Hello,

We sell learning toys under our own brand and have them made under contract. Next year we want a chess-playing robot arm for the table: a friendly body with a screen for a face, an arm that moves flat discs, and its own board with 32 discs. It is for children from six who have nobody to play with. We plan 30,000 a year.

With the arm at rest, everything must fit on a patch of table 520 x 520 mm and stay under 350 mm high. The arm must then leave the whole board free. The set should weigh less than 4.5 kg, and the board must come away without tools for packing. A second game with the same discs will follow, so a child must be able to change the playing field.

Squares should be at least 25 mm, and each side's 16 taken discs need a place that the arm can reach. The robot must follow the child's moves by itself. It should make an ordinary move, from rest and back, within 8 seconds, and leave the disc wholly inside its square. Please rate the pickup for 30 g.

Children will lean on the arm. It must take 30 N, pressing down on it, without breaking or tipping the robot over. A child's hand must also be able to hold the moving arm back.

The screen should measure at least 5 inches. Noise should stay below 45 dB(A) at one metre, since it will stand in living rooms and bedrooms: dry, 5 to 35 °C, with dust and crumbs.

It has to run from our standard 12 V, 3 A adapter. The plug is a 5.5 x 2.5 mm barrel, with a grip up to 12.5 mm across.

Kind regards

# The design

## What the board asks of the arm

I take squares of 30 mm and discs of 22.5 x 7 mm. A disc may then stand 3.75 mm off centre and still lie inside its square. The board is 414 x 316 x 15 mm, with a tray on either side of the field. A tray's floor is about 51 x 201 mm, so two rows of eight discs fit.

From the shoulder's axis, the nearest square lies 131 mm away and the farthest 356 mm. The hard load is the leaning child: 30 N at a reach of 389 mm is 11.7 N m on the shoulder.

## An arm that does not carry its own weight

A gantry would stand in the way of the child's hands. An arm that pitches up and down would have to hold itself up: about 1.2 N m at full stretch, and it would drop when the power fails. I choose two vertical hinges and a short vertical lift. The motors of the hinges then work only against inertia and friction.

The upper arm is 238 mm long. The pickup sits 174 mm along and 44 mm across from the elbow. At the farthest square the links still stand at 116 degrees, well away from straight. Folded, the pickup passes the body by about 5 mm; with an upper arm 10 mm shorter it would strike the bowl.

Stacking the links would use up 31 of the 41 mm of height that I have to spare. Side by side they need only the 44 mm offset: half widths of 23 and 19, and a gap of 2. The forearm's heel passes under the elbow. At rest the forearm's front is at 63 mm from the axis and the board begins at 65.

End stops keep each hinge to where it has work. Counted from rest, the trays' corners take the shoulder from -24 to 111 degrees, and a field of nine by ten points, 30 mm apart, takes the elbow to 115. I let the shoulder swing from -27 to 117 degrees and the elbow to 120, with the stops 3 degrees beyond. An elbow that opened to 165 degrees would reach 417 mm, and the leaning child would then put 12.5 N m on the shoulder.

## Picking up a disc among its neighbours

Between discs on adjoining squares there are 7.5 mm, which is little for gripper fingers. An electromagnet takes the disc from above and needs no wrist. The discs hold plain steel cores, so no loose piece contains a magnet.

The lift travels 26 mm, and a carried disc clears standing ones by 10 mm. It goes 2 mm further down for the trays. The tip floats 2.5 mm on a spring, and a switch reports contact. A 3 mm screw of 1 mm lead is meant to hold the lift by friction, without a brake. Its slope of about 0.13 is close to the friction of greased brass, so that is to be tested; if the lift sinks, its motor must stay under current.

## Standing firm under a leaning hand

A round foot alone fails. Its front pads lie 49 mm ahead of the axis, and 30 N on the far rank makes 8.7 N m about them. With the arm out there, the robot's centre of mass lies only a little behind those pads, so its weight hardly helps.

So the cast-iron base plate runs out under the board as a fork, with pads 205 mm ahead. Now 30 N x 0.135 m = 4.1 N m stands against about 3.1 kg x 9.81 x 0.16 m = 4.9 N m. That covers the field ahead, not the sides.

The board drops onto the fork with two cones, 118 mm apart and with 0.2 mm of play. That places it to the arm, and it lifts straight off.

## Drives

Stretched straight, the arm would have about 0.034 kg m² about the shoulder. Reaching 90 deg/s in 0.2 s takes 0.27 N m. The 35 x 28 mm stepper gives 0.12, so it needs a reduction. One belt stage of 12:1 would need a pulley 122 mm across, wider than the 107 mm turning band. Two stages, 16:48 and 16:64, fit. I rate the joint at 0.65 N m, with a peak of 1.3.

At the rated torque the last belt pulls 0.65 / 0.0204 = 32 N. I make it 9 mm wide, for about 40 N. A stall doubles the pull to 64 N, and puts 0.48 / 0.0153 = 31 N on the elbow's 6 mm belt, which bears about 27. That stays open: the motors' current must be limited to suit, or the belts made wider.

The elbow needs about 0.04 N m to reach 120 deg/s as quickly. A 0.06 N m pancake stepper and 9:1 give a rated 0.24. It sits near the upper arm's root, where its 80 g add little inertia. Belts run more quietly than gears. Magnets on both output hubs let the controller read the true joint angles past the belts' stretch.

## Beams, column and bearings

Both links are A380 die castings under ABS covers. ABS alone is some thirty times softer. The pickup's offset also twists the upper arm with 30 N x 0.18 m = 5.4 N m, so crossed ribs stiffen its open beam.

The shoulder bearings, 15 x 24 x 5 mm, sit 27 mm apart, so 11.7 N m loads each with about 430 N; their static rating is about 1.2 kN. The hollow steel column sees 11,700 / 305 = 38 MPa. The elbow pin, 10 mm outside and 8 inside, sees 5,385 / 58 = 93 MPa. Their cold-drawn steel yields at about 375, which leaves room for the notches at their steps.

## A face that stays put

The column passes through the shoulder and carries the head, which therefore faces the child while the arm turns. A sensing board would need sensors laid out for each new field. Instead, a camera in each ear looks down over the face at the squares. The playing plate lies loose in a recess and lifts out by two tabs. Its 290 x 311 mm also take a field of nine by ten points.

## How each piece is made

At 30,000 a year, moulds pay for covers, keys, discs and pulleys: ABS outside, acetal for teeth, PC for lit pieces and the ears' windows. The body frame is die-cast like the links. The base plate is sand-cast, then faced and drilled. The head's bracket, disc cores and loose belt flanges are stamped. Column, pin and countershafts are turned and ground.

Bought parts include the motors, bearings, belts, magnets, screen, cameras, speaker, connectors and screws.

## Cables that survive the swing

Head and speaker leads go up the 8 mm bore of the column. Three arm cables roll in a gutter on the fixed lower band through the shoulder's 144 degrees. The pickup's cable continues through the elbow pin, in a PTFE liner. A flat lead follows the lift in a rolling loop. How many swings they all last is to be tested.

## Assembly and service

Foot, bowl and motion board come first, then the frame with its drive, then the lower band. The arm drops over the column, and its slack belt is tensioned in plain view by rollers on an eccentric. The upper arm's shell, both floors and the head follow. The upper arm's floor comes off once the elbow is opened, which gives access to the elbow's long belt and its tensioner.

## Check against the brief

- **Table patch and height:** met, at 468 x 456 mm of 520 x 520, and 309 mm high of 350.
- **Board free at rest:** met as drawn, by 65 - 63 = 2 mm. A shoulder 0.6 degrees off uses that up, so its rest position is to be tested.
- **Mass:** not shown yet. I estimate about 4 kg against 4.5, but without the added pads asked for below; their iron has to be worked out.
- **Board off, field changed without tools:** met. The board lifts off its cones, its USB-C plug pulls out by hand, and the plate lies loose.
- **Squares and trays:** met, at 30 mm against 25, and 16 discs a side.
- **Screen:** met, at 5.5 inches against 5.
- **Move within 8 s:** to be tested. At the rated speeds, travel to and from the far rank adds up to about 5 s, but 50 mm/s asks 3,000 rpm of the small lift motor. If it can't follow, it must be a stronger one.
- **Disc inside its square:** to be tested.
- **Following the child's moves:** to be tested.
- **30 g at the pickup:** to be tested. It weighs 0.29 N, and I expect 0.32 N of pull through a disc's roof. Without more margin in the test, the magnet must grow or the 1.1 mm roof get thinner. A real disc of 8 g is held four times over.
- **30 N without breaking:** missed by estimate, for want of margin. I estimate up to 146 MPa in the sharpest corner of the upper beam, which yields at 160, and a drop of about 10 mm at the tip. That leaves a margin of 1.1, where 1.5 is usual: the corner needs a larger radius or a thicker wall, to come down to 160 / 1.5 = 107 MPa. The elbow's motor leaves only 0.7 mm to the wall on either side, so the wall can't simply grow inward all along. Which radius or local thickening is enough has to be worked out with the stress in that corner.
- **30 N without tipping:** missed. Over the field it takes 31 N or more by estimate, but elsewhere the robot tips at 10 to 16 N over the trays and at 7 N on the parked elbow. A child can pull it over, most easily by the arm stretched sideways. The end stops don't prevent that: the trays need the shoulder's swing and the far rank needs the elbow's, and both together still stretch the arm out to the side. So the base plate must carry pads farther out, within the table patch, so that it bears 30 N with a margin in every position left to the arm. Arms under the board alone won't do: the parked elbow lies 238 mm to the side of the axis, while the board begins 65 mm ahead of it, so pads must also stand out beside the foot. The shape of all these arms and their bending have to be worked out. That costs iron, and only about 0.5 kg is left.
- **Holding the arm back:** to be tested. At peak torque the elbow pushes the pickup sideways with 0.48 / 0.18 = 2.7 N, and the shoulder pushes the elbow with 1.3 / 0.238 = 5.5 N, but nearer to the two axes the arm pinches harder. The controller must therefore stop and back off as soon as a hub's magnet lags behind its motor by more than the belts stretch in play; the model doesn't hold that control yet. The pinch in the narrow gaps must still be measured, and the torque cut if it is too hard.
- **Noise:** to be tested.
- **Adapter:** the plug fits, its 12.5 mm grip in a 13 mm hole; the power budget is to be tested.
- **Dust, crumbs and 5 to 35 °C:** to be tested. Bearings are shielded and covers overlap, but nothing is sealed.
- **30,000 a year:** not shown yet. The processes suit it, but the discs alone come to 30,000 x 32 = 960,000, so cavities and cycle times have to be worked out.

One more weak spot: a hand that forces the tip onto the board loads the lift motor beyond its 5 N. The lift needs a thrust bearing or a stop that takes the 30 N.

The model that follows has neither the stronger corner in the upper beam nor the pads farther out, nor that bearing or stop. Before release all three must be made, the set weighed again and the controller's stop tried on a prototype.

design.py (build123d, millimetres) builds the pieces and their assembly, and ends with product, the parts list, where each made piece names the folder of its shop programs. Its other words: bodies: what moves as one, the first standing still; joins: how the copies of a body hold; joints: a tree, each at 0 in the pose drawn; loose: taken away before the rest moves; stops: copies that meet at the end of a range; couples: gears, screws, belts and cables; followers: pushed along until they touch; springs: their two ends; cables: drawn only; order: each copy with the way it comes from, and how far; show: about six seconds of the product at work; yearly: how many are made in a year; spec: the ratings, loads, sizes and flows of such a product; turn: leaves its place by turning; drives: what moves each axis; tools: tool points with their payload; unit: two parts of one bought reducer or screw. Part 1 of 5:

FILE: design.py
"""Board game robot: a screen head on a round body, a folding two-link arm with a magnetic pickup, and a docked board with 32 discs."""

import math
from functools import cache

from build123d import *


# The origin lies on the table, under the shoulder's axis. Sizes that end in _Z are heights above the table.
WALL = 2.2  # body, head and board mouldings
COVER = 1.8  # arm mouldings
DRAFT = 1
CAST_DRAFT, CAST_FILLET = 1.5, 0.5
GAP = 0.2  # between mouldings
PRESS = 0.03  # interference of a press fit in metal
PLASTIC_PRESS, BEARING_PRESS, ROD_PRESS = 0.09, 0.015, 0.02
SLIP = 0.01  # off a shaft that a bearing slides onto
GLUE = 0.1  # play in a seat that is bonded
LEAD_IN, SEAT_LEAD_IN = 0.4, 0.3
PCB = 1.6

# Axes
UPPER_ARM = 238
FOREARM, FOREARM_OFFSET = 174, 44  # from the elbow to the pickup, along and across the forearm
SHOULDER_RANGE, ELBOW_RANGE, STROKE = (-27, 117), (0, 120), 26
DIP = 2  # the lift also goes this far down, to press on a disc in a tray
TIP_TRAVEL, KEY_TRAVEL = 2.5, 0.25

# Screws: ST2.9 and ST2.2 form their own thread in plastic
PILOT, BOSS_D, CLEAR = 2.3, 5.8, 3.4
SMALL_PILOT, SMALL_BOSS_D, SMALL_CLEAR = 1.7, 4.6, 2.6
M2_CLEAR, M4_CLEAR = 2.2, 4.5
RECESS_D = 6.6  # takes the head of an M3 or ST2.9 screw
PAD_D, PAD_H = 10, 1.5  # rubber feet

# Foot
FOOT_R, SKIRT_Z, FOOT_RIM_Z, FOOT_TOP_R, FOOT_TOP_Z = 74.5, 1, 7.5, 31, 26
DOCK_Y = -65  # the board's rear edge
DOCK_GAP, DOCK_PLAY = 2, 3  # from the foot to the board, and round the dock under it
DOCK_TOP_Z, DOCK_NECK_W, DOCK_NECK_Y, DOCK_CROTCH_Y = 7, 40, -84, -99  # the dock is a fork of the base plate that runs under the board
DOCK_TOE, DOCK_TOE_W, DOCK_SEAT = (68, -205), 17, (59, -187)  # the pad and the width at each of its ends, and the seat beside it
DOCK_CONE_D, DOCK_CONE_Z, DOCK_CONE_ANGLE, DOCK_HOLE_D = 5, 3, 30, 4.5  # the board's cones at their tips, and the holes under their seats
PLATE_R, PLATE_FLAT_Y, PLATE_RIM_Z, PLATE_CROWN, PLATE_DRAFT = 70, -59, 6, (42, 16), 2  # weighted base plate
PLATE_PAD_R, PLATE_TOP_Z, PLATE_SEAT_Z, M4_RECESS_D = 29, 17, 4.3, 8.2
PLATE_NOTCH, PLATE_GROOVE, PLATE_POCKET = (49, 20), (10, 8.5), (8, 9)  # for the socket: from, width; for its lead and the foot's bosses: width, floor
FOOT_SCREW_R, FOOT_SCREW_ANGLES, FOOT_PAD_R, FOOT_PAD_ANGLES = 44, (15, 105, 195, 285), 64.5, (0, 60, 120, 180, 230, 310)
LINK_ANGLE, LINK_Z, LINK_SOCKET = -30, 3.6, (9, 12.6, 4.2)  # USB-C socket for the board's cable: depth, width, height
USB_SHELL, USB_GRIP = (8.25, 2.4, 6.65), (12, 6.4, 22)  # USB-C plug: width, height, length
FLOOR_HOLE_D = 26  # cable way from the foot into the bowl

# Bowl and lower band
BOWL_ARC_R, BOWL_CENTRE = 42.5, (13, 63)
BOWL_R, BOWL_TOP_Z = 55.5, 66
BAND_TOP_R, BAND_TOP_Z = 53.7, 89.5
LIP, LIP_H = 0.9, 1.6
RAMP_R, RAMP_H, RAMP_ANGLES = (51, 52.9), 4, (45, 105, 165, 225, 345)  # they lead the lower band onto the bowl's lip
BOWL_SCREW_R, BOWL_SCREW_ANGLES = 22, (105, 225, 345)
GRILLE_HOLE, GRILLE_PITCH, GRILLE_Z, GRILLE_ROWS = 2, (4.4, 3.2), 62.5, (8, 7, 8, 7)
POWER_KEY_ANGLE, POWER_KEY_Z, POWER_KEY = -56, 59.5, (11.2, 5)  # its size as seen from the front
POWER_KEY_FACE_R, POWER_KEY_FLANGE_R, POWER_KEY_BACK_R = 56, 52.2, 51
POWER_KEY_DISH = (1.4, 0.5)  # width and depth of the hollow round it
POWER_BOARD = (-10, 13, 13)  # x from and to, and height, about the switch
JACK_HOLE_D, JACK_AXIS, JACK_FACE_Y = 13, 6.5, 44  # 5.5 x 2.5 barrel socket, for plugs with a grip to 12.5
JACK_MOUTH, JACK_PIN, JACK_TAB = (6.4, 9.5), 2.45, (2.4, 0.4, 3.5)
JACK, JACK_TABS = (9, 14.5, 11), [(0, 13.7, 0), (0, 7.7, 0), (-4.7, 10.7, 90)]  # its width, length and height; its terminals across and behind its face, and their turn
STOP_ANGLE, STOP_SPAN, STOP_R, STOP_TOP_Z, STOP_RIB, OVERRUN = 45, 24, (47.8, 51), 99, 2.6, 3  # hard stop beyond the shoulder's range
GUTTER_R, GUTTER_ANGLES, GUTTER_TOP_Z, GUTTER_WALL = (22.8, 42.2), (-88, 150), 99, 1.5  # the arm's cables roll in it, clear of the belt
GUTTER_WINDOW, GUTTER_GRIP, GRIP_W = (45, 65), (26, 41), 2.3  # from and to what angle they come in, and lie in a groove of that width

# Belt drives: GT2, 2 mm pitch, 6 wide, and 9 wide to the shoulder
BELT_PITCH, BELT_W, WIDE_BELT_W, BELT_BACK, BELT_LAND = 2, 6, 9, 0.38, 0.254
BELT_TOOTH = [(0.2, 0.7), (0.45, 0.45), (0.58, 0)]  # half a tooth: along the belt, depth
GROOVE_R, GROOVE_DEPTH, STRAIGHT_FACE = 0.65, 0.78, 7.6  # wider teeth have draft toward their open end
PINION_TEETH, WHEEL_TEETH, SHOULDER_TEETH = 16, 48, 64
MOTOR_BELT, SHOULDER_BELT, ELBOW_BELT = 158, 154, 280
PULLEY_FACE, WIDE_FACE = BELT_W + 2 * GAP, WIDE_BELT_W + 2 * GAP
PULLEY_FLANGE, PULLEY_RIM, PULLEY_BOSS, PULLEY_BOSS_D, FLANGE_T = 0.8, 1.4, 0.4, 6.8, 0.46  # the last: the sheet of the big pulleys' second flanges
PULLEY_L, WIDE_PINION_L = PULLEY_BOSS + PULLEY_FLANGE + PULLEY_FACE, PULLEY_BOSS + PULLEY_FLANGE + WIDE_FACE
SHAFT_D, SHAFT_FLAT = 5, 0.5
SHOULDER_ROLLER, ELBOW_ROLLER = (5, -11), (12.5, -3.7)  # tension rollers, from their countershafts: along the belt and across it
THROW, ECCENTRIC_TURN, SHOULDER_POST_Z, ELBOW_POST_Z = 1.6, 18, 91.4, 100.6  # each runs on an eccentric, on a post; they take up 2.5 and 2.9 of belt
ECCENTRIC_L, ECCENTRIC_HEX, ECCENTRIC_RECESS = 10.4, (10, 2.2), (6, 1.7)  # the hexagon stands beyond the belt's edge, and the screw's head is sunk in it

# Steppers: NEMA 14 flange
MOTOR_W, MOTOR_CORNER, MOTOR_HOLES, MOTOR_PILOT_D, MOTOR_PILOT_H = 35, 4, 26, 22, 2
SHOULDER_MOTOR_L, ELBOW_MOTOR_L, MOTOR_SHAFT_L, TENSION_SLOT = 28, 17, 10, 1.2
MOTOR_SOCKET_Z = -13  # the elbow's motor has a socket in its side

# Ball bearings F6802, F6800, F685 and MR128: bore, outside, width, flange, flange width, inner ring
SHOULDER_BEARING, ELBOW_BEARING, SMALL_BEARING = (15, 24, 5, 26, 1, 17.8), (10, 19, 5, 21, 1, 12.8), (5, 11, 5, 12.5, 1, 7)
ROLLER_BEARING = (8, 12, 3.5, 0, 0, 9.2)
WAVE_H, SHOULDER_WAVE_T, ELBOW_WAVE_T = 1, 0.25, 0.2  # the wave washers' working height and their thicknesses

# Body frame and column, in the frame's own directions
FRAME_TURN = -60
DECK_Z, DECK_TOP_Z = 56.5, 59
LEG_R, LEG_ANGLES, LEG_D, LEG_HOLE_D, LEG_CORE = 22, (105, 225, 345), 7.4, 10.5, (3.6, 39)
LEG_Z, LEG_SPIGOT, LEG_POCKET_D = 15, (7, 2.5), 7.1  # the legs' spigots stand in pockets of the base plate
POST_R, POST_ANGLES, POST_D, POST_TOP_Z = 45.5, (30, 135, 255), 6, 84.5
SHOULDER_MOTOR_X = -29.5
TOWER_D, TOWER_TOP_Z = 15, 88
SOCKET_D, SOCKET_TOP_Z = 21.5, 86  # the boss that takes the column
SHOULDER_ENCODER_ANGLE, SHOULDER_ENCODER_R, SHOULDER_ENCODER_Z = 30, 12.3, 85.4
SPEAKER, SPEAKER_Y, SPEAKER_Z, SPEAKER_SCREW = (28, 10, 20), -48, 60, (8, -32.5)  # in the robot's directions
COLUMN_BORE, COLUMN_SEAT_D, COLUMN_COLLAR_D, COLUMN_Z, COLUMN_TOP_Z = 8, 16, 17.5, 60, 150
COLUMN_THREAD, COLUMN_FLAT, HEAD_NUT = (12, 1), 0.7, (18, 10.8, 14.4)  # the nut: across flats, height, height with its nylon ring
COLUMN_PILOT, DOWEL, DOWEL_R, DOWEL_Z, KEYWAY_W = (15.9, 5), (2, 5), 6.6, 83, 2.04  # the column's keyway finds the dowel before the press begins
SPACER_D, SPACER_BORE = 18, 12.1

# Upper arm
ARM_Z, ARM_TOP_Z, ARM_R, ARM_EDGE = 90, 122, 23, 3.5
TURRET_R, TURRET_TOP_R, ROOT_BLEND = 53.6, 49.6, 12
NECK_HOLE_R = 15
BEAM_R, BEAM_DECK_Z, BEAM_TOP_Z, BEAM_RIB_Z, BEAM_HIGH_RIB_Z, BEAM_WALL = 20.4, 109, 111, 95, 102.5, 2.2
BEAM_STEP_X, BEAM_STEP_R = (-52, -36), 20  # the side walls keep their depth as far as the crossed ribs, and then rise to clear the gutter
FENCE_Y, FENCE_T, FENCE_TOP_Z = 17.3, 1.8, 117.5  # ribs on the deck; the cables lie outside them
BRACES, BRACE_T = [(-34, 36), (-180, 52)], 2.2  # crossed ribs through the beam's whole depth: middle and length
EJECTOR_PAD_D = 4.5
COUNTER_BRACE_L, HUB_WEB = 46, (-9, 2)  # those under the countershaft's wheel; from and to where the hub is tied to the walls
HUB_D, HUB_SEAT_D, HUB_FLAT, HUB_Z, HUB_TOP_Z = 30.4, 29.5, 0.8, 89, 119
SHOULDER_PULLEY_Z = 89.4
ENCODER_RING = (2.2, 2.7)  # width and height of the ring magnets
ARM_SHELL_SCREWS, TURRET_SCREW = [(-160, 6), (-194, 0)], (BRACES[0][0], 0)  # from below past the elbow belt, and from above under the neck ring
ARM_FLOOR_SCREWS = [(-111, 0), (-203, 0)]  # the outer one stands between the elbow belt's runs, where they have parted
FLOOR_CUP_H, FLOOR_RECESS = 3.8, 2
ARM_CABLE_X, ARM_EYE_D, ARM_LEAD_X, LEAD_HOLE = 30, 21, -55.5, (10, 6.5)  # the eye that takes the arm's cables; the way down to the elbow's motor
ARM_GROMMET = (14, 10, 18, 2, 2)  # hole, bore, flange, its thickness, panel
COUNTER_BOSS_Z = 101.2
PIN_BOSS_D, PIN_BOSS_Z, PIN_BOSS_TOP_Z = 17, 105, 113.5
PIN_BORE, PIN_SEAT_D, PIN_HEAD, PIN_Z = 8, 12, (14, 1.5), 77.5
CIRCLIP, CIRCLIP_GROOVE = (1, 1.8, 3.3, 2.4), (9.6, 1.1)  # DIN 471, 10 x 1: thickness, back, lugs and gap
ELBOW_STOP_R, ELBOW_STOP_Z, ELBOW_LUG, ELBOW_STOP_SPAN = (17.4, 20.6), (90.3, 92.4), (-68, -52), 22  # a lug on each beam, that meet beyond the elbow's range
ELBOW_ENCODER_R, ELBOW_ENCODER_Z = 8.5, 106.5
ENCODER_BOARD, ENCODER_BAY_R, ENCODER_SCREW = (-3, 17.5, 26), 9.8, (7, 6.5)  # x from and to, and width, about the line through its sensors
ENCODER_SENSOR_Y = 10  # two sensors lie by each ring magnet, about a quarter turn apart

# Forearm, from the elbow's axis
FOREARM_R, FOREARM_Z, FOREARM_CORNER = 19, 91, 50
HEEL_Z, HEEL_TOP_Z, HEEL_X = 70, 87.5, 33
SWEEP_X, SWEEP_R = (37.5, 59), 18  # the underside rises from the heel between these
FOREARM_BEAM_INSET, LOW_DECK_Z, HIGH_DECK_Z, DECK_T, RAMP_X = 4, 85.2, 108, 2.5, (27, 51)
CROOK_R, DECK_FILLET = 6, 1.5  # the beam's rounds: in the crook between heel and shank, and inside between walls and deck
ELBOW_HUB_D, ELBOW_HUB_PAD_D, ELBOW_SEAT_D, ELBOW_HUB_Z, ELBOW_HUB_TOP_Z, ELBOW_PULLEY_Z = 25, 22, 24, 81.5, 103, 92.6
FOREARM_SHELL_SCREWS = [(66, -FOREARM_OFFSET), (112, -FOREARM_OFFSET)]
HEEL_SCREW, FOREARM_FLOOR_SCREWS = (16.5, -7), [(82, -FOREARM_OFFSET), (141, -FOREARM_OFFSET)]
BUMPER, BUMPER_X, BUMPER_Z = (8, 2), 150, 106

# Pickup, from its own axis
SLEEVE_R, SLEEVE_WAIST, SLEEVE_MOUTH_R, SLEEVE_Z, SLEEVE_WALL = 17.5, (16.8, 63), 14.4, 55.5, 1.5
SLEEVE_COLLAR, SLEEVE_COLLAR_Z = 0.25, 88
SLEEVE_TAB_Z, SLEEVE_TAB_L, SLEEVE_SCREWS = 97.2, 27.5, [(-23, 7), (-23, -7)]
PLUNGER_R, PLUNGER_Z, PLUNGER_TOP_Z, PLUNGER_EDGE, PLUNGER_DRAFT = 13.5, 28, 74.5, 4, 0.7
PLUNGER_FLOOR_Z, CAP_R, CAP_TOP_Z = 30, 15.1, 76.5
HOOK_W, HOOK_T, HOOK_Y, BARB, BARB_Z = 4, 1.2, 12.2, (0.8, 2), 66.5  # the cap snaps into two windows of the sliding sleeve
ROD_D, ROD_L, ROD_R, ROD_ANGLES, BUSH = 3, 40, 9, (45, 225), (4.5, 6)
LIFT_FLANGE, LIFT_PILOT = (25, 8, 0.8), (6, 1.5)
LIFT_MOTOR, LIFT_MOTOR_SCREW_Y, LIFT_SCREW, LIFT_NUT = (15, 11), 10, (3, 40, 1), (6, 6)  # screw: diameter, length, lead
VANE_X, VANE = -12, (3.5, 1.2, 12)
FLEX_W, FLEX_Y, FLEX_X, FLEX_LOOP_Z = 2.5, 6, (-8, 0, 2.4), 64  # the tip's flat lead: down from the deck, round a rolling loop, up through the cap and down again
FLEX_SOCKET, FLEX_SOCKET_X = (3.8, 4, 1), (-19.5, -5.5)  # its sockets, on the pickup board and the tip board
FLEX_TRACKS = ["GND", "TIP", "MAGNET", "+12V"]  # from pin 1, at both ends: the sockets face the same way and the lead has no twist
PICKUP_BOARD, PICKUP_BOARD_Z, PICKUP_SCREWS = (-48, -16, 26), 110, [(-32, 9.5), (-32, -9.5)]  # x from and to, and width
TIP_D, TIP_Z, TIP_NECK_Z, TIP_CAP = 14, 13, 17.2, (14.6, 3.2)
MAGNET_D, MAGNET_H, TIP_WEB, TIP_LUG = 12, 12, 2.3, (9.4, 3, 2)
TIP_BOARD_R, TIP_BOARD_Z, TIP_SCREW_Y = 11.8, 36.5, 9.6
MAGNET_LEAD_X, TIP_WINDOW, TIP_BOARD_SLOT = 4, (5.4, 3.2), 2  # the magnet's plug passes the tip's web, and its leads slide in the board
DETECTOR, DETECTOR_TRAVEL = (4.5, 4.6, 3, 7.35), 2.5  # detector switch: side, body height, plunger, height over all; it closes after 0.4
HOME_SWITCH, HOME_X = (7.5, 5.6, 3.4, 2.6), -14.6  # slotted optical switch: length, width, height, slot
TIP_SPRING = (11, 0.6, 11)  # outside, wire, free length
MAGNET_TOP_Z = TIP_Z + MAGNET_H

# Neck
NECK_RING_R, NECK_RING_Z, NECK_CAP_R, NECK_CAP_Z, NECK_TOP_Z = 48, 122.6, 49, 125, 127
NECK_HUB, NECK_SCREW_X, BRACKET_Z = (43.6, 26), 16.5, 133

# Head, from the middle of its parting: x across, y up, z toward the player
HEAD_Y, HEAD_Z, HEAD_A, HEAD_B, HEAD_FULLNESS = -18, 185, 81, 57.8, 3.35
BEZEL_CROWN, SHELL_CROWN = (31.5, 4.6, 6), (60, 26, 24)  # depth, and how far the outline draws in across and up
WINDOW_A, WINDOW_B, WINDOW_T, WINDOW_SEAT = 75.5, 50.6, 2, 30
SCREEN_OPENING, SENSOR_X, SENSOR_Y, SENSOR_D = (124, 76, 18), 4.5, -44.5, 6.5
SCREEN, FOAM, FOAM_T, FOAM_CORNER, FOAM_X = (127, 79, 3.5), (12, 40), 2, 2, 54
SENSOR = (16, 7, 2.5)
BRACKET_T, BRACKET_SCREW, BRACKET_TAIL_W, BRACKET_TOE = 1.9, (69, 18), 46, 13
SHELL_SCREWS, SHELL_SCREW_SEAT = [(15, 44), (-15, 44), (36, -44), (-36, -44)], 6
MAIN_BOARD, MAIN_Y, MAIN_SCREW, STANDOFF = (92, 56), -4, (41.5, 23.5), (4.2, 8)
BRACKET_WING, BRACKET_TAB, BRACKET_TAB_L = (73.5, 23.5), (27.5, 44.5), 28  # half sizes of the plate; the ears' tabs from and to, and their length
MICROPHONE, MICROPHONE_AT, ANTENNA, ANTENNA_AT = (6, 2.2), (40, -8), (36, 7, 0.4), (0, 22)
PROCESSOR, PROCESSOR_AT, THERMAL_PAD_T, HEAT_SINK = (14, 1.4), (0, 2), 0.5, (22, 10, 6)  # side and height; side, height and fins
FLAT_CABLE_Y, CAMERA_SOCKET_X, RADIO_AT = 21, 29, (31, 4)  # on the main board
VENT, VENT_PITCH, VENT_COUNT = (2, 26), 6, 9

# Ears: the stalk's front and back lines rise straight, then bend forward along these Bezier poles (y, z)
EAR_X, EAR_R, EAR_ROOT_Z, EAR_FULLNESS = 37.5, 11, 212, 2.5
EAR_FRONT, EAR_BACK = [(-29, 245), (-29, 261), (-34, 272), (-45, 272)], [(-7, 245), (-7, 286), (-29, 313), (-59, 308)]
EAR_WALL, EAR_TONGUE, EAR_WINDOW_T, EAR_SCREWS_Z, EAR_PAD = 1.6, 0.8, 1.2, (217, 225), 11.6
CAMERA, CAMERA_AT, CAMERA_TILT = (8.5, 5, 5.6, 3), (-41, 291), 58  # side, depth, lens and its length; place of its back; degrees below level

# Game board
BOARD_X, BOARD_FRONT_Y, BOARD_Z, BOARD_TOP_Z, BOARD_CORNER = 207, -381, 1, 15, 3
SQUARE, FIELD_Y = 30, -235
PLAY_X, PLAY_T, BOARD_RIM, SEAM_X = 145, 2, 2.4, 148
TRAY_X, TRAY_FRONT_Y, TRAY_Z, TRAY_DRAFT = 150.5, -271.5, 7.5, 10
PLAY_TAB_X, PLAY_TAB_W, SCOOP_L = 115, 24, 16  # two tabs at the plate's rear edge key it, and a finger lifts them from the scoops beneath
LINE = (0.8, 0.3)  # the lines by which the squares are read
CELL_ROWS, RIB, RIB_Z = 7, 1.4, 3.4  # honeycomb
BOARD_PADS = [(-192, -85), (192, -85), (-192, -366), (135, -366)]
BOARD_CABLE_X, BOARD_CABLE_D, BOARD_SPRUE = 160, 3, (0, -201)
RELIEF = (12, 7.4, 4, 1.8)  # on that cable: width of its flanges and of its neck, height, thickness of the flanges
KEYS_X, PAD_Y, RING_D, OK_D = 178, -318, 38, 19
TURN_Y, TURN_D, LIGHT_D = -358, 21, 25
SMALL_KEY_X, SMALL_KEY_Y, SMALL_KEY = 18.5, -283, (14, 8)
KEY_TOP_Z, KEY_WALL, KEY_FLANGE, KEY_PLAY = 15.4, 1.3, 1, 0.3
RING_LUG, RING_STEM = (22.5, 3), (4.5, 1.2)  # lugs between guides keep the direction ring's stems on their switches
KEY_BOARD, KEY_BOARD_Y, KEY_BOARD_Z, KEY_SCREWS = (49, 99), -326, 5.6, [(19, 30), (-19, 30), (19, -26), (-19, -26)]
KEY_BOARD_WIRES = (-9, 46)
SWITCH = (4.5, 2.2, 2.5, 3.8)  # tactile switch: side, body height, button, height over all
DISC_D, DISC_H, DISC_DISH = 22.5, 7, 0.25
DISC_WALL, DISC_ROOF, CORE_D, CORE_T = 1.2, 1.1, 19.6, 2.66

# Harness: JST GH and SH plugs
SERIES = {"GH": (1.25, 4.5, 4.25, 4.05, 7.3), "SH": (1, 3, 2.9, 4.25, 6.3)}  # pitch; the socket's length beyond its ways, its depth and height; height with the plug
CONNECTORS = {"Two-way": ("GH", 2), "Four-way": ("GH", 4), "Small two-way": ("SH", 2), "Small four-way": ("SH", 4), "Ten-way": ("SH", 10)}

# Motion board, and the sockets on all boards: x, y, turn, kind
MOTION_R, MOTION_Z, MOTION_SCREW_R, MOTION_SCREW_ANGLES, MOTION_HOLE = 43.5, 38, 33, (120, 225, 325), (9, -6, 7.5)
MOTION_SOCKETS = {"head": (0, 0, 0, "Four-way"), "pickup": (25.5, 25.5, -45, "Ten-way"), "elbow encoder": (37, 9, 90, "Small four-way"), "elbow motor": (29.5, 8, 90, "Four-way"),
                  "shoulder encoder": (37, -5, 90, "Small four-way"), "link": (24.5, -7, 90, "Four-way"), "power key": (19, -30, 45, "Four-way"), "shoulder motor": (-34.5, 12, 90, "Four-way")}
MAIN_SOCKETS = {"head": (0, -20, 0, "Four-way"), "speaker": (12, -20, 0, "Two-way"), "sensor": (-15, -20, 0, "Small four-way"), "microphone": (-28, -20, 0, "Two-way")}
ENCODER_SOCKET, PICKUP_SOCKET = (13.5, 0, 90, "Small four-way"), (-43, 0, 90, "Ten-way")  # under their boards
LIFT_SOCKET, MAGNET_SOCKET = (-25, -6.5, 90, "Small four-way"), (5.8, -5, 90, "Small two-way")  # the first lies on its side


def pitch_radius(teeth):
    return teeth * BELT_PITCH / (2 * math.pi)


def belt_legs(driven, centres, roller=None):
    """A belt, clockwise from its pinion: the heading and length of each run, and the centre, radius and wrap of what it then meets."""
    wheels = [((0, 0), pitch_radius(PINION_TEETH)), ((centres, 0), pitch_radius(driven))]
    if roller:
        wheels.append((roller, -ROLLER_BEARING[1] / 2 - BELT_BACK))  # it bends the belt the other way
    runs = []
    for (a, r1), (b, r2) in zip(wheels, wheels[1:] + wheels[:1]):
        lean = math.asin((r2 - r1) / math.dist(a, b))
        runs.append((math.atan2(b[1] - a[1], b[0] - a[0]) + lean, math.dist(a, b) * math.cos(lean), b, r2))
    return [(heading, run, centre, radius, (heading - after[0]) * radius % (2 * math.pi * abs(radius)))
            for (heading, run, centre, radius), after in zip(runs, runs[1:] + runs[:1])]


def belt_centres(length, driven, roller=None):
    """The distance from the pinion to the driven pulley at which a belt of that length is taut."""
    centres = length / 2
    for _ in range(40):
        centres += (length - sum(run + wrap for _, run, _, _, wrap in belt_legs(driven, centres, roller))) / 2
    return centres


def polar(radius, angle):
    return radius * math.cos(math.radians(angle)), radius * math.sin(math.radians(angle))


def slope(angle):
    return math.tan(math.radians(angle))


FIRST_STAGE = belt_centres(MOTOR_BELT, WHEEL_TEETH)
SHOULDER_STAGE = belt_centres(SHOULDER_BELT, SHOULDER_TEETH, SHOULDER_ROLLER)
ELBOW_STAGE = belt_centres(ELBOW_BELT, WHEEL_TEETH, ELBOW_ROLLER)
TOWER_ANGLE = 180 + math.degrees(math.acos((SHOULDER_MOTOR_X ** 2 + SHOULDER_STAGE ** 2 - FIRST_STAGE ** 2) / (-2 * SHOULDER_MOTOR_X * SHOULDER_STAGE)))
TOWER = polar(SHOULDER_STAGE, TOWER_ANGLE)
SHOULDER_BELT_ANGLE = math.degrees(math.atan2(TOWER[1], TOWER[0] - SHOULDER_MOTOR_X))
COUNTER_X = ELBOW_STAGE - UPPER_ARM
ELBOW_MOTOR_X = COUNTER_X + FIRST_STAGE
SHOULDER_POST = tuple(Vector(TOWER) - (Vector(SHOULDER_ROLLER) + polar(THROW, -ECCENTRIC_TURN)).rotate(Axis.Z, TOWER_ANGLE))[:2]
ELBOW_POST = tuple(Vector(COUNTER_X, 0) - Vector(ELBOW_ROLLER) - polar(THROW, ECCENTRIC_TURN))[:2]
PICKUP = (FOREARM, -FOREARM_OFFSET)
BUMPER_Y = FOREARM_R - FOREARM_OFFSET - (BUMPER_Z - HEEL_Z + 1) * slope(DRAFT)
SCREEN_BACK = WINDOW_SEAT - WALL - SCREEN[2]
BRACKET_FRONT = SCREEN_BACK - 0.7 * FOAM_T
BRACKET_Y = HEAD_Y - BRACKET_FRONT
KEY_BUTTON_Z = KEY_BOARD_Z + PCB + SWITCH[3]
RING_SWITCH_R = (RING_D + OK_D) / 4
KEY_SWITCHES = [(0, PAD_Y), (0, TURN_Y), (SMALL_KEY_X, SMALL_KEY_Y), (-SMALL_KEY_X, SMALL_KEY_Y),
                *[(x, PAD_Y + y) for x, y in (polar(RING_SWITCH_R, 90 * k) for k in range(4))]]


# Shapes that many pieces share

UP, DOWN = (Align.CENTER, Align.CENTER, Align.MIN), (Align.CENTER, Align.CENTER, Align.MAX)


def outline(points):
    """A face through corners (x, y), or (x, y, radius) where they are rounded."""
    with BuildSketch() as sketch:
        Polygon(*[p[:2] for p in points], align=None)
        for x, y, *radius in points:
            if radius:
                fillet(sketch.vertices().sort_by_distance((x, y, 0))[0], radius[0])
    return sketch.sketch


def rectangle(x0, x1, y0, y1, radius=0):
    return outline([(x, y, radius) if radius else (x, y) for x, y in ((x0, y0), (x1, y0), (x1, y1), (x0, y1))])


def disc(radius):
    with BuildSketch() as sketch:
        Circle(radius)
    return sketch.sketch


def centred(size, radius):
    return rectangle(-size[0] / 2, size[0] / 2, -size[1] / 2, size[1] / 2, radius)


def stadium(length, width, x=0, y=0):
    with BuildSketch() as sketch:
        with Locations((x, y)):
            SlotOverall(length, width)
    return sketch.sketch


def sector(inner, outer, start, end, radius=0):
    """A part of a ring, from one angle to the other, with corners of that radius."""
    with BuildSketch() as sketch:
        with BuildLine():
            arcs = [CenterArc((0, 0), r, start, end - start) for r in (inner, outer)]
            for t in (0, 1):
                Line(arcs[0] @ t, arcs[1] @ t)
        make_face()
        if radius:
            fillet(sketch.vertices(), radius)
    return sketch.sketch


def drafted(sketch, z0, z1, angle=DRAFT):
    """The sketch at z0, drawn up or down to z1, and narrowing on the way by the draft angle."""
    with BuildPart() as prism:
        with BuildSketch(Plane.XY.offset(z0)):
            add(sketch)
        extrude(amount=z1 - z0)
        if angle:
            sides = [face for face in prism.faces() if abs(face.normal_at().Z) < 0.5]
            draft(sides, Plane((0, 0, z0), z_dir=(0, 0, z1 - z0)), angle)
    return prism.part


def turned(points):
    """A body of revolution about z through corners (r, z), or (r, z, radius)."""
    with BuildPart() as body:
        with BuildSketch(Plane.XZ):
            add(outline(points))
        revolve(axis=Axis.Z)
    return body.part


def peg(d, root_z, tip_z, angle=DRAFT):
    """A boss or a core pin, d across at its tip and wider toward its root."""
    return turned([(0, root_z), (d / 2 + abs(tip_z - root_z) * slope(angle), root_z), (d / 2, tip_z), (0, tip_z)])


def rod(d, z0, z1):
    return peg(d, z0, z1, 0)


def tube(bore, outside, length):
    return turned([(bore / 2, 0), (outside / 2, 0), (outside / 2, length), (bore / 2, length)])


def pilot(d, mouth_z, end_z):
    """A cored hole for a thread-forming screw, d across at half its depth."""
    return peg(d - abs(end_z - mouth_z) * slope(0.6), mouth_z, end_z, 0.6)


def mouth(d, z, way):
    """The lead-in of a bore of diameter d that opens at z, upward (1) or downward (-1)."""
    return turned([(0, z), (d / 2 + LEAD_IN, z), (d / 2, z - way * LEAD_IN), (0, z - way * LEAD_IN)])


def rib(a, b, width, root_z, tip_z, angle=DRAFT):
    """A rib from a to b, of that width at its root."""
    along = (Vector(b) - Vector(a)).normalized()
    side = Vector(-along.Y, along.X) * width / 2
    corners = [Vector(a) + side, Vector(a) - side, Vector(b) - side, Vector(b) + side]
    return drafted(outline([(c.X, c.Y) for c in corners]), root_z, tip_z, angle)


def roots(builder, *heights):
    """The inside corners where bosses, ribs and walls meet the level faces at those heights."""
    level = [edge for edge in builder.edges() if edge.bounding_box().size.Z < 0.01]
    return [edge for edge in level if any(abs(edge.center().Z - z) < 0.01 for z in heights) and edge.is_interior]


def flatted(d, flat):
    """A circle with a flat of that depth toward +y."""
    with BuildSketch() as sketch:
        Circle(d / 2)
        with Locations((0, d / 2 - flat)):
            Rectangle(d, d, align=(Align.CENTER, Align.MIN), mode=Mode.SUBTRACT)
    return sketch.sketch


def rounded(fullness, angle):
    """A point on the unit rounded square; a fullness of 2 gives the circle."""
    u, v = polar(1, angle)
    return polar((abs(u) ** fullness + abs(v) ** fullness) ** (-1 / fullness), angle)


def oval(a, b, fullness, plane=Plane.XY):
    """A rounded oblong of half axes a and b."""
    points = [plane.from_local_coords((a * u, b * v)) for u, v in (rounded(fullness, 360 * k / 32 - 90) for k in range(32))]
    return Face(Wire([Edge.make_spline(points, periodic=True, parameters=list(range(33)))]))


def lofted(sections, ruled=False):
    with BuildPart() as body:
        loft(sections, ruled=ruled)
    return body.part


def corners(x, y):
    return [(x, y), (-x, y), (-x, -y), (x, -y)]


def circle_of(radius, angles):
    return [polar(radius, angle) for angle in angles]


def radial(angle, z, radius=0):
    """A plane that faces away from the body's axis, with its y upward."""
    return Plane((*polar(radius, angle), z), x_dir=(*polar(1, angle + 90), 0), z_dir=(*polar(1, angle), 0))


# Outer bodies. With an inset they give the room inside.

@cache
def foot_body(inset=0):
    fall = math.atan2(FOOT_TOP_Z - FOOT_RIM_Z, FOOT_R - FOOT_TOP_R)
    bottom = SKIRT_Z - (1 if inset else 0)
    with BuildPart() as foot:
        add(turned([(0, bottom), (FOOT_R - inset + (FOOT_RIM_Z - bottom) * slope(DRAFT), bottom),
                    (FOOT_R - inset, FOOT_RIM_Z - inset * (1 - math.sin(fall)) / math.cos(fall), max(2.5 - inset, 0.5)),
                    (FOOT_TOP_R - inset * math.tan(fall / 2), FOOT_TOP_Z - inset), (0, FOOT_TOP_Z - inset)]))
        split(bisect_by=Plane((0, DOCK_Y + DOCK_GAP + inset, SKIRT_Z), z_dir=(0, 1, -slope(DRAFT))))  # docking face
    return foot.part


@cache
def bowl_body(inset=0, top=BOWL_TOP_Z):
    (x, z), radius, floor = BOWL_CENTRE, BOWL_ARC_R - inset, FOOT_TOP_Z + inset
    start = -math.degrees(math.asin((z - floor) / radius))
    with BuildPart() as bowl:
        with BuildSketch(Plane.XZ):
            with BuildLine():
                arc = CenterArc(BOWL_CENTRE, radius, start, -DRAFT - start)
                rim = (arc @ 1).X + (top - (arc @ 1).Y) * slope(DRAFT)
                Polyline(arc @ 1, (rim, top), (0, top), (0, floor), arc @ 0)
            make_face()
        revolve(axis=Axis.Z)
    return bowl.part


def upper_arm_plan(z, inset):
    """The turning band, blended into the arm, at height z."""
    band = TURRET_R + (TURRET_TOP_R - TURRET_R) * (z - ARM_Z) / (ARM_TOP_Z - ARM_Z) - inset
    half, blend = ARM_R - (z - ARM_Z) * slope(DRAFT) - inset, ROOT_BLEND + inset
    x = -math.sqrt((band + blend) ** 2 - (half + blend) ** 2)
    meet = Vector(x, half + blend) * band / (band + blend)
    with BuildSketch(Plane.XY.offset(z)) as plan:
        with BuildLine():
            ThreePointArc((meet.X, -meet.Y), (band, 0), meet)
            RadiusArc(meet, (x, half), blend)
            Line((x, half), (-UPPER_ARM, half))
            ThreePointArc((-UPPER_ARM, half), (-UPPER_ARM - half, 0), (-UPPER_ARM, -half))
            Line((-UPPER_ARM, -half), (x, -half))
            RadiusArc((x, -half), (meet.X, -meet.Y), blend)
        make_face()
    return plan.sketch.face()


@cache
def upper_arm_body(inset=0):
    with BuildPart() as arm:
        loft([upper_arm_plan(ARM_Z - (1 if inset else 0), inset), upper_arm_plan(ARM_TOP_Z - inset, inset)], ruled=True)
        fillet(arm.faces().sort_by(Axis.Z)[-1].edges(), ARM_EDGE - inset)
    return arm.part


def forearm_plan(inset, heel=True, shank=True, heel_x=HEEL_X, crook_r=0):
    """The heel round the elbow, the shank out to the pickup, or both."""
    r, half = ARM_R - inset, FOREARM_R - inset
    front, rear, cheek = -FOREARM_OFFSET - half, -FOREARM_OFFSET + half, -r * math.sqrt(2)  # the cheek runs at 45 degrees, tangent to the heel
    corner = FOREARM_CORNER - inset
    bend = cheek - front + corner * slope(22.5)
    bend_start = (bend - polar(corner, 45)[0], front + corner - polar(corner, 45)[1])
    reach = math.degrees(math.atan2(FOREARM_R - FOREARM_OFFSET, heel_x) + math.acos(ARM_R / math.hypot(heel_x, FOREARM_R - FOREARM_OFFSET)))
    tangent = polar(r, reach)
    crook = (tangent[0] + (tangent[1] - rear) * slope(reach), rear)
    with BuildSketch() as plan:
        with BuildLine():
            start = polar(r, 225) if heel else (cheek - rear, rear)
            Line(start, bend_start)
            if shank:
                RadiusArc(bend_start, (bend, front), -corner)
                Line((bend, front), (FOREARM, front))
                ThreePointArc((FOREARM, front), (FOREARM + half, -FOREARM_OFFSET), (FOREARM, rear))
            if heel:
                Polyline((FOREARM, rear) if shank else bend_start, crook, tangent)
                ThreePointArc(tangent, (-r, 0), start)
            else:
                Line((FOREARM, rear), start)
        make_face()
        if crook_r:
            fillet(plan.vertices().sort_by_distance((*crook, 0))[0], crook_r)
    return plan.sketch


def underside(lift=0):
    """All that lies below the forearm's swept underside, when that is raised by lift."""
    shift = lift * math.tan(math.atan2(FOREARM_Z - HEEL_Z, SWEEP_X[1] - SWEEP_X[0]) / 2)
    with BuildPart() as below:
        with BuildSketch(Plane.XZ):
            add(outline([(-80, 30), (-80, HEEL_Z + lift), (SWEEP_X[0] - shift, HEEL_Z + lift, SWEEP_R - lift),
                         (SWEEP_X[1] - shift, FOREARM_Z + lift, SWEEP_R + lift), (260, FOREARM_Z + lift), (260, 30)]))
        extrude(amount=130, both=True)
    return below.part


@cache
def forearm_body(inset=0):
    """Heel and shank, before the underside is cut."""
    with BuildPart() as forearm:
        add(drafted(forearm_plan(inset, heel=False), HEEL_Z - 1, ARM_TOP_Z - inset))
        fillet(forearm.faces().sort_by(Axis.Z)[-1].edges(), ARM_EDGE - inset)
        nose = FOREARM_OFFSET - FOREARM_R - ARM_R * math.sqrt(2) + 3.4 + 2 * inset  # the sharp end beside the elbow is blunted
        split(bisect_by=Plane((nose, 0, HEEL_TOP_Z), z_dir=(1, 0, -slope(3 * DRAFT))))
        add(drafted(forearm_plan(inset, shank=False), HEEL_Z - 1, HEEL_TOP_Z - inset))
    return forearm.part


def crown_rows(crown, inset):
    """Sections (depth, a, b) of a head shell, from the parting to its flat end."""
    depth, across, up = crown
    rows = []
    for k in range(11):
        turn = math.radians(8 * k)
        along, drawn_in = math.sin(turn) / math.sin(math.radians(80)), (1 - math.cos(turn)) / (1 - math.cos(math.radians(80)))
        lean = along * depth * slope(1.5 * DRAFT)
        rows.append((along * (depth - inset), HEAD_A - inset - lean - (across - depth * slope(1.5 * DRAFT)) * drawn_in ** 1.6,
                     HEAD_B - inset - lean - (up - depth * slope(1.5 * DRAFT)) * drawn_in ** 1.6))
    return rows


@cache
def head_body(crown, way, inset=0):
    """The bezel (way 1) or the rear shell (way -1), solid."""
    return lofted([oval(a, b, HEAD_FULLNESS, Plane.XY.offset(way * depth)) for depth, a, b in crown_rows(crown, inset)])


def ear_edge(poles, t, inset):
    """A point on the ear's front or back line, set in toward the rear: straight for t below 0, and at the window for t = 1."""
    a, b, c, d = [Vector(pole) for pole in poles]
    if t < 0:
        return a + Vector(inset, t * (a.Y - EAR_ROOT_Z))
    way = ((b - a) * (1 - t) ** 2 + (c - b) * 2 * t * (1 - t) + (d - c) * t ** 2).normalized()
    return a * (1 - t) ** 3 + b * 3 * t * (1 - t) ** 2 + c * 3 * t ** 2 * (1 - t) + d * t ** 3 + Vector(way.Y, -way.X) * inset


def ear_mouth():
    """The plane of the ear's open end, in the ear's directions: x to the rear, y up, z across."""
    front, back = Vector(EAR_FRONT[-1]), Vector(EAR_BACK[-1])
    along = (front - back).normalized()
    return Plane((front + back) / 2, x_dir=along, z_dir=(along.Y, -along.X, 0))


@cache
def ear_body(inset=0):
    """The half of the stalk on the +z side. Its sections start a little below the parting, which gives the draft."""
    sink, past = 0.4, 0.06 if inset else 0
    sections = []
    for t in [-1 - past, -0.75, -0.5, -0.25] + [k / 7 for k in range(7)] + [1 + past]:
        front, back = ear_edge(EAR_FRONT, t, inset), ear_edge(EAR_BACK, t, -inset)
        fullness = 2 + (EAR_FULLNESS - 2) * max(t, 0) ** 2
        points = [(front + back) / 2 + (front - back) / 2 * u + Vector(0, 0, (EAR_R + sink - inset) * v - sink) for u, v in (rounded(fullness, 15 * k) for k in range(-1, 14))]
        arch = Edge.make_spline(points, parameters=list(range(15)))
        sections.append(Face(Wire([arch, Edge.make_line(points[-1], points[0])])))
    return lofted(sections)


@cache
def sleeve_body(inset=0, top=FOREARM_Z - GAP):
    """The pickup's fixed sleeve."""
    (waist, waist_z), step = SLEEVE_WAIST, 0 if inset else SLEEVE_COLLAR
    lean = (SLEEVE_R - waist) / (FOREARM_Z - GAP - waist_z)
    collar = [(waist + lean * (SLEEVE_COLLAR_Z - waist_z) + out, SLEEVE_COLLAR_Z) for out in (0, step) if step]
    return turned([(0, SLEEVE_Z), (SLEEVE_MOUTH_R + 1 - inset, SLEEVE_Z), (waist - inset - 2 * lean, waist_z - 2, 20), *collar,
                   (waist - inset + step + lean * (top - waist_z), top), (0, top)])


@cache
def plunger_body(inset=0):
    """The pickup's sliding sleeve."""
    floor, top = (PLUNGER_FLOOR_Z, PLUNGER_TOP_Z + 1) if inset else (PLUNGER_Z, PLUNGER_TOP_Z)
    return turned([(0, floor), (PLUNGER_R - inset, floor, PLUNGER_EDGE - inset), (PLUNGER_R - inset + (top - floor) * slope(PLUNGER_DRAFT), top), (0, top)])


# Foot and body

LEGS = circle_of(LEG_R, [angle + FRAME_TURN for angle in LEG_ANGLES])
FOOT_SCREWS = circle_of(FOOT_SCREW_R, FOOT_SCREW_ANGLES)
DOCK_TOES, DOCK_SEATS = [[(side * x, y) for side in (1, -1)] for x, y in (DOCK_TOE, DOCK_SEAT)]
FOOT_PADS = circle_of(FOOT_PAD_R, FOOT_PAD_ANGLES) + DOCK_TOES
BOWL_SCREWS = circle_of(BOWL_SCREW_R, BOWL_SCREW_ANGLES)
MOTION_SCREWS = circle_of(MOTION_SCREW_R, MOTION_SCREW_ANGLES)
BAND_SCREWS = circle_of(POST_R, [angle + FRAME_TURN for angle in POST_ANGLES])
GRILLE = [((k - (count - 1) / 2) * GRILLE_PITCH[0], GRILLE_Z - row * GRILLE_PITCH[1]) for row, count in enumerate(GRILLE_ROWS) for k in range(count)]
JACK_Z = MOTION_Z + PCB + JACK_AXIS
BAND_SEAT_Z = POST_TOP_Z + COVER
POWER_BOARD_R = POWER_KEY_BACK_R - SWITCH[3]
POWER_KEY_SKEW = 90 + POWER_KEY_ANGLE
POWER_KEY_PLACE = Location((*polar(BOWL_R, POWER_KEY_ANGLE), POWER_KEY_Z), (90, 0, 0))
LINK_FACE_R = FOOT_R - WALL - 0.3


def dock_plan(grow=0):
    """The fork on which the board docks, grown by that much."""
    along = (Vector(DOCK_TOE) - Vector(DOCK_SEAT)).normalized()
    neck, toe = DOCK_NECK_W / 2 + grow, DOCK_TOE_W / 2 + grow
    outer, inner = [Vector(DOCK_TOE) + (along + along.rotate(Axis.Z, turn)) * toe for turn in (90, -90)]
    half = [(neck + 6, PLATE_FLAT_Y + 4), (neck, PLATE_FLAT_Y - 2), (neck, DOCK_NECK_Y + grow / 4, 20), (outer.X, outer.Y, toe - 1), (inner.X, inner.Y, toe - 1)]
    return outline([*half, (0, DOCK_CROTCH_Y - 2 * grow, 6 - grow), *[(-x, *rest) for x, *rest in half[::-1]]])


def dock_cone(grow, z0, z1):
    """From z0 to z1, the cone by which the board sits in the dock, with its radius grown by that much."""
    return peg(DOCK_CONE_D + 2 * grow + 2 * (z0 - DOCK_CONE_Z) * slope(DOCK_CONE_ANGLE), z1, z0, DOCK_CONE_ANGLE)


def base_plate_casting(top=PLATE_TOP_Z):
    crown_r, crown_z = PLATE_CROWN
    with BuildPart() as casting:
        add(turned([(0, PAD_H), (PLATE_R, PAD_H), (PLATE_R - (PLATE_RIM_Z - PAD_H) * slope(PLATE_DRAFT), PLATE_RIM_Z, 3), (crown_r, crown_z, 8), (PLATE_PAD_R + 3, crown_z),
                    (PLATE_PAD_R + 3 * (PLATE_TOP_Z - top), top), (0, top)]))
        split(bisect_by=Plane((0, PLATE_FLAT_Y, PAD_H), z_dir=(0, 1, -slope(PLATE_DRAFT))))
        add(drafted(dock_plan(), PAD_H, DOCK_TOP_Z, PLATE_DRAFT))
        add(drafted(rectangle(PLATE_NOTCH[0], 2 * PLATE_R, -PLATE_NOTCH[1] / 2, PLATE_NOTCH[1] / 2, 4), PAD_H, top, -PLATE_DRAFT), rotation=(0, 0, LINK_ANGLE), mode=Mode.SUBTRACT)
        with BuildPart(mode=Mode.PRIVATE) as groove:
            add(drafted(stadium(PLATE_R, PLATE_GROOVE[0], PLATE_R / 2 + 2), PLATE_GROOVE[1], top, -4 * PLATE_DRAFT))
            fillet(groove.edges().group_by(Axis.Z)[0], 3)
        add(groove.part, rotation=(0, 0, LINK_ANGLE), mode=Mode.SUBTRACT)
    return casting.part


def make_base_plate():
    with BuildPart() as plate:
        add(base_plate_casting())
        for places, clear, recess in ((LEGS, M4_CLEAR, M4_RECESS_D), (FOOT_SCREWS, CLEAR, RECESS_D)):
            with Locations(*places):
                add([rod(clear, PAD_H, PLATE_TOP_Z), rod(recess, PAD_H, PLATE_SEAT_Z)], mode=Mode.SUBTRACT)
        with Locations(*FOOT_SCREWS):
            add(rod(*PLATE_POCKET, PLATE_TOP_Z), mode=Mode.SUBTRACT)
        with Locations(*LEGS):
            add([rod(LEG_POCKET_D, LEG_Z, PLATE_TOP_Z), mouth(LEG_POCKET_D, PLATE_TOP_Z, 1)], mode=Mode.SUBTRACT)
        with Locations(*DOCK_SEATS):
            add([dock_cone(GAP, PAD_H, DOCK_TOP_Z), rod(DOCK_HOLE_D, PAD_H, DOCK_TOP_Z)], mode=Mode.SUBTRACT)
    return plate.part


def foot_notches():
    """In the skirt, for the link's socket and for the dock."""
    with BuildPart() as link:
        add(drafted(rectangle(LINK_FACE_R - 1, FOOT_R + 2, -5, 5), SKIRT_Z, LINK_Z + 1.9, 2), rotation=(0, 0, LINK_ANGLE))
    half = DOCK_NECK_W / 2 + 1.5
    return [link.part, drafted(rectangle(-half, half, DOCK_Y, DOCK_Y + DOCK_GAP + WALL + 0.5), SKIRT_Z, DOCK_TOP_Z + 1, 2)]

def make_foot_cover():
    deck, back, (_, width, height) = FOOT_TOP_Z - WALL, LINK_FACE_R - LINK_SOCKET[0], LINK_SOCKET
    with BuildPart() as inside:  # bosses, and the cheeks and back stops that hold the USB-C socket
        with Locations(*FOOT_SCREWS):
            add(peg(BOSS_D, deck, PLATE_POCKET[1]))
        with Locations(*BOWL_SCREWS):
            add(peg(BOSS_D, FOOT_TOP_Z, deck - 6))
        for side in (1, -1):
            y = side * (width + GLUE + 1.6) / 2
            add([rib((back - 1, y), (FOOT_R, y), 1.6, LINK_Z + height / 2 + 0.5, LINK_Z - 0.4, 0),
                 rib((back - 1, y - side * 0.5), (FOOT_R, y - side * 0.5), 2.6, LINK_Z + height / 2, FOOT_TOP_Z, -DRAFT),
                 rib((back - 0.9, side * 3), (back - 0.9, y + side), 1.8, FOOT_TOP_Z / 2, LINK_Z - 0.4, DRAFT / 2)], rotation=(0, 0, LINK_ANGLE))
        add(foot_body(WALL / 2), mode=Mode.INTERSECT)
    with BuildPart() as foot:
        add(foot_body())
        add(foot_body(WALL), mode=Mode.SUBTRACT)
        add(inside.part)
        add(foot_notches(), mode=Mode.SUBTRACT)
        add(rod(FLOOR_HOLE_D, deck, FOOT_TOP_Z), mode=Mode.SUBTRACT)
        with Locations(*LEGS):
            add(rod(LEG_HOLE_D, deck - 1, FOOT_TOP_Z), mode=Mode.SUBTRACT)
        with Locations(*FOOT_SCREWS):
            add(pilot(PILOT, PLATE_POCKET[1], PLATE_SEAT_Z + 14), mode=Mode.SUBTRACT)
        with Locations(*BOWL_SCREWS):
            add(pilot(PILOT, deck - 6, FOOT_TOP_Z), mode=Mode.SUBTRACT)
    return foot.part


def bowl_windows(reach=BOWL_R + 2):
    """The openings for the grille, the power key and the power plug, each drawn out along y to that distance."""
    with BuildPart() as front:
        with Locations(*[Location((x, 0, z), (90, 0, 0)) for x, z in GRILLE]):
            add(rod(GRILLE_HOLE, BOWL_R - 8, reach))
    (wide, high), (rim, depth), out = POWER_KEY, POWER_KEY_DISH, reach + POWER_KEY_PLACE.position.Y
    with BuildPart() as key:
        with Locations(POWER_KEY_PLACE):
            add(drafted(stadium(wide + 2 * rim, high + 2 * rim), -9, out, -2 * DRAFT))
        add(bowl_body(depth), mode=Mode.SUBTRACT)
        with Locations(POWER_KEY_PLACE):
            add(drafted(stadium(wide + 2 * GAP, high + 2 * GAP), -9, out, -0.6))
    with BuildPart() as jack:
        with Locations(radial(90, JACK_Z).location):
            add(peg(JACK_HOLE_D, reach, JACK_FACE_Y - 1))
    return front.part, key.part, jack.part


def make_bowl():
    floor, (left, right, high) = FOOT_TOP_Z + WALL, POWER_BOARD
    with BuildPart() as inside:  # bosses for the motion board and slotted posts for the power key's board
        with Locations(*MOTION_SCREWS):
            add(peg(BOSS_D, FOOT_TOP_Z, MOTION_Z))
        for side in (left, right):
            add(drafted(rectangle(POWER_BOARD_R - PCB - 1.4, BOWL_R + 2, side - 1.3, side + 1.3), BOWL_TOP_Z - 1, FOOT_TOP_Z, -0.6), rotation=(0, 0, POWER_KEY_ANGLE))
        add(drafted(rectangle(POWER_BOARD_R - PCB - 0.05, POWER_BOARD_R + 0.3, left - 0.1, right + 0.1), POWER_KEY_Z - high / 2, BOWL_TOP_Z, -0.6),
            rotation=(0, 0, POWER_KEY_ANGLE), mode=Mode.SUBTRACT)
        add(drafted(rectangle(POWER_BOARD_R - 0.5, BOWL_R + 3, right - 2, right + 2), POWER_KEY_Z - POWER_KEY[1] + 1, BOWL_TOP_Z, 0), rotation=(0, 0, POWER_KEY_ANGLE), mode=Mode.SUBTRACT)
        add(bowl_body(WALL / 2), mode=Mode.INTERSECT)
    lip, (inner, outer) = BOWL_TOP_Z + LIP_H, RAMP_R
    with BuildPart() as ramps:
        for angle in RAMP_ANGLES:
            add(drafted(rectangle(inner, BOWL_R, -0.75, 0.75), JACK_Z, lip + RAMP_H, DRAFT / 2), rotation=(0, 0, angle))
        funnel = turned([(0, lip), (outer, lip), (outer - 0.7, lip + RAMP_H), (0, lip + RAMP_H)])
        add(bowl_body(WALL - LIP / 2, lip).fuse(funnel), mode=Mode.INTERSECT)
    with BuildPart() as bowl:
        add(bowl_body())
        add(bowl_body(WALL - LIP, BOWL_TOP_Z + LIP_H))
        add(bowl_body(WALL, BOWL_TOP_Z + 2 * LIP_H), mode=Mode.SUBTRACT)
        add([inside.part, ramps.part])
        add(bowl_windows(), mode=Mode.SUBTRACT)
        add(rod(FLOOR_HOLE_D, FOOT_TOP_Z, floor), mode=Mode.SUBTRACT)
        with Locations(*LEGS):
            add(rod(LEG_HOLE_D, FOOT_TOP_Z, floor), mode=Mode.SUBTRACT)
        with Locations(*BOWL_SCREWS):
            add(rod(CLEAR, FOOT_TOP_Z, floor), mode=Mode.SUBTRACT)
        with Locations(*MOTION_SCREWS):
            add(pilot(PILOT, MOTION_Z, floor + 1), mode=Mode.SUBTRACT)
    return bowl.part


def band_recess(grow=0):
    """For a screw's head, in a lug of the lower band that points along +x."""
    return drafted(stadium(RECESS_D + 2 + 2 * grow, RECESS_D + 2 * grow, POST_R + 1), BAND_SEAT_Z - grow, BAND_TOP_Z + grow, -DRAFT)


def band_body(inset=0):
    return turned([(0, BOWL_TOP_Z), (BOWL_R - inset, BOWL_TOP_Z), (BAND_TOP_R - inset, BAND_TOP_Z), (0, BAND_TOP_Z)])


def cable_gutter():
    """The arm's cables come up through its window, are pressed into its groove, and roll along it in a loop as the shoulder turns."""
    (inner, outer), (start, end), shelf = GUTTER_R, GUTTER_ANGLES, BAND_TOP_Z - 2
    wall, ends = outer - GUTTER_WALL, math.degrees(GUTTER_WALL / inner)
    with BuildPart() as gutter:
        add(drafted(sector(inner, outer, start, end, 2), BAND_TOP_Z, GUTTER_TOP_Z))
        add(drafted(sector(inner + GUTTER_WALL, wall, start + ends, end - ends, 1), BAND_TOP_Z, GUTTER_TOP_Z, -DRAFT), mode=Mode.SUBTRACT)
        add(drafted(sector(wall - GRIP_W - GUTTER_WALL, wall - GRIP_W, *GUTTER_GRIP, 0.5), BAND_TOP_Z, GUTTER_TOP_Z - 3))
        add(drafted(sector(inner, BAND_TOP_R - WALL / 2, start, end, 2), shelf, BAND_TOP_Z, 0))
        add(drafted(sector(wall - 10, wall - 0.1, *GUTTER_WINDOW, 1.5), shelf, BAND_TOP_Z, 0), mode=Mode.SUBTRACT)
    return gutter.part


def make_lower_band():
    flange, rebate = BAND_TOP_Z - 2, BOWL_R - WALL + LIP + GAP
    inner, outer = STOP_R
    with BuildPart() as stop:  # the shoulder's stop
        add(turned([(inner, flange), (outer, flange), (outer, BAND_TOP_Z), (outer - 1.2, STOP_TOP_Z), (inner + 0.2, STOP_TOP_Z), (inner, BAND_TOP_Z)]))
        wedge = [polar(radius, side * STOP_SPAN / 2) for radius, side in ((inner - 3, 1), (inner - 3, -1), (outer + 3, -1), (outer + 3, 1))]
        add(drafted(outline(wedge), flange, STOP_TOP_Z, DRAFT / 2), mode=Mode.INTERSECT)
    with BuildPart() as inside:  # screw lugs and a rib over the power key's board
        for angle in POST_ANGLES:
            add(drafted(stadium(BOSS_D + 16, RECESS_D + 3.2, POST_R + 6), BAND_TOP_Z, POST_TOP_Z), rotation=(0, 0, angle + FRAME_TURN))
        add(rib((POWER_BOARD_R - 2.5, 0), (BOWL_R, 0), 1.6, BAND_TOP_Z, POWER_KEY_Z + POWER_BOARD[2] / 2 + 0.1, DRAFT / 2), rotation=(0, 0, POWER_KEY_ANGLE))
        add(band_body(WALL / 2), mode=Mode.INTERSECT)
    with BuildPart() as band:
        add(turned([(rebate, BOWL_TOP_Z), (BOWL_R, BOWL_TOP_Z), (BOWL_R - LIP_H * slope(DRAFT), BOWL_TOP_Z + LIP_H, 20), (BAND_TOP_R, BAND_TOP_Z, 0.6), (BAND_TOP_R - 3.2, BAND_TOP_Z),
                    (BAND_TOP_R - 3.2, flange), (BAND_TOP_R - WALL + 0.15, flange), (BOWL_R - WALL - 0.15, BOWL_TOP_Z + LIP_H + GAP), (rebate, BOWL_TOP_Z + LIP_H + GAP)]))
        add(inside.part)
        add(turned([(BOWL_R - WALL - 0.15, BOWL_TOP_Z - 1), (rebate, BOWL_TOP_Z - 1), (rebate, BOWL_TOP_Z + LIP_H + GAP), (BOWL_R - WALL - 0.15, BOWL_TOP_Z + LIP_H + GAP)]), mode=Mode.SUBTRACT)
        add(stop.part, rotation=(0, 0, STOP_ANGLE))
        add(cable_gutter())
        for angle in POST_ANGLES:
            add(band_recess(), rotation=(0, 0, angle + FRAME_TURN), mode=Mode.SUBTRACT)
        with Locations(*BAND_SCREWS):
            add(rod(CLEAR, POST_TOP_Z, BAND_SEAT_Z), mode=Mode.SUBTRACT)
    return band.part


def power_key_layer(inner, outer):
    """What lies between two radii of the bowl, taken as flat, in the power key's directions."""
    with BuildPart() as layer:
        with Locations(Rot(0, POWER_KEY_SKEW, 0) * Pos(0, 0, inner - BOWL_R)):
            Box(120, 120, outer - inner, align=UP)
    return layer.part


def make_power_key():
    """It slides straight to the front, along z, so its face and flange slant with the bowl's wall. The origin lies on that wall."""
    wide, high = POWER_KEY
    with BuildPart() as flange:
        add(drafted(stadium(wide + 2, high + 2), -12, 2, 0))
        add(power_key_layer(POWER_KEY_BACK_R, POWER_KEY_FLANGE_R), mode=Mode.INTERSECT)
    with BuildPart() as pocket:
        add(drafted(stadium(5.6, 2.4, 1.5), -12, 5, 0.6))
        add(power_key_layer(POWER_KEY_BACK_R - 1, POWER_KEY_FACE_R - 1.4), mode=Mode.INTERSECT)
    with BuildPart() as key:
        add(drafted(stadium(wide, high), -10, 6, 0.6))
        add(power_key_layer(POWER_KEY_BACK_R, POWER_KEY_FACE_R), mode=Mode.INTERSECT)
        fillet(key.faces().sort_by(Rot(0, POWER_KEY_SKEW, 0).z_axis)[-1].edges(), 0.5)
        add(flange.part)
        add(pocket.part, mode=Mode.SUBTRACT)
    return key.part


SHOULDER_MOTOR_SCREWS = [(SHOULDER_MOTOR_X + x, y) for x, y in corners(MOTOR_HOLES / 2, MOTOR_HOLES / 2)[:3]]
SHOULDER_ENCODER_SCREWS = [tuple(Vector(SHOULDER_ENCODER_R + ENCODER_SCREW[0], side * ENCODER_SCREW[1]).rotate(Axis.Z, SHOULDER_ENCODER_ANGLE))[:2] for side in (1, -1)]
SPEAKER_SCREWS = [tuple(Vector(side * SPEAKER_SCREW[0], SPEAKER_SCREW[1]).rotate(Axis.Z, -FRAME_TURN))[:2] for side in (1, -1)]
SPEAKER_TAB_Z = (DECK_TOP_Z + 3, DECK_TOP_Z + 4.5)
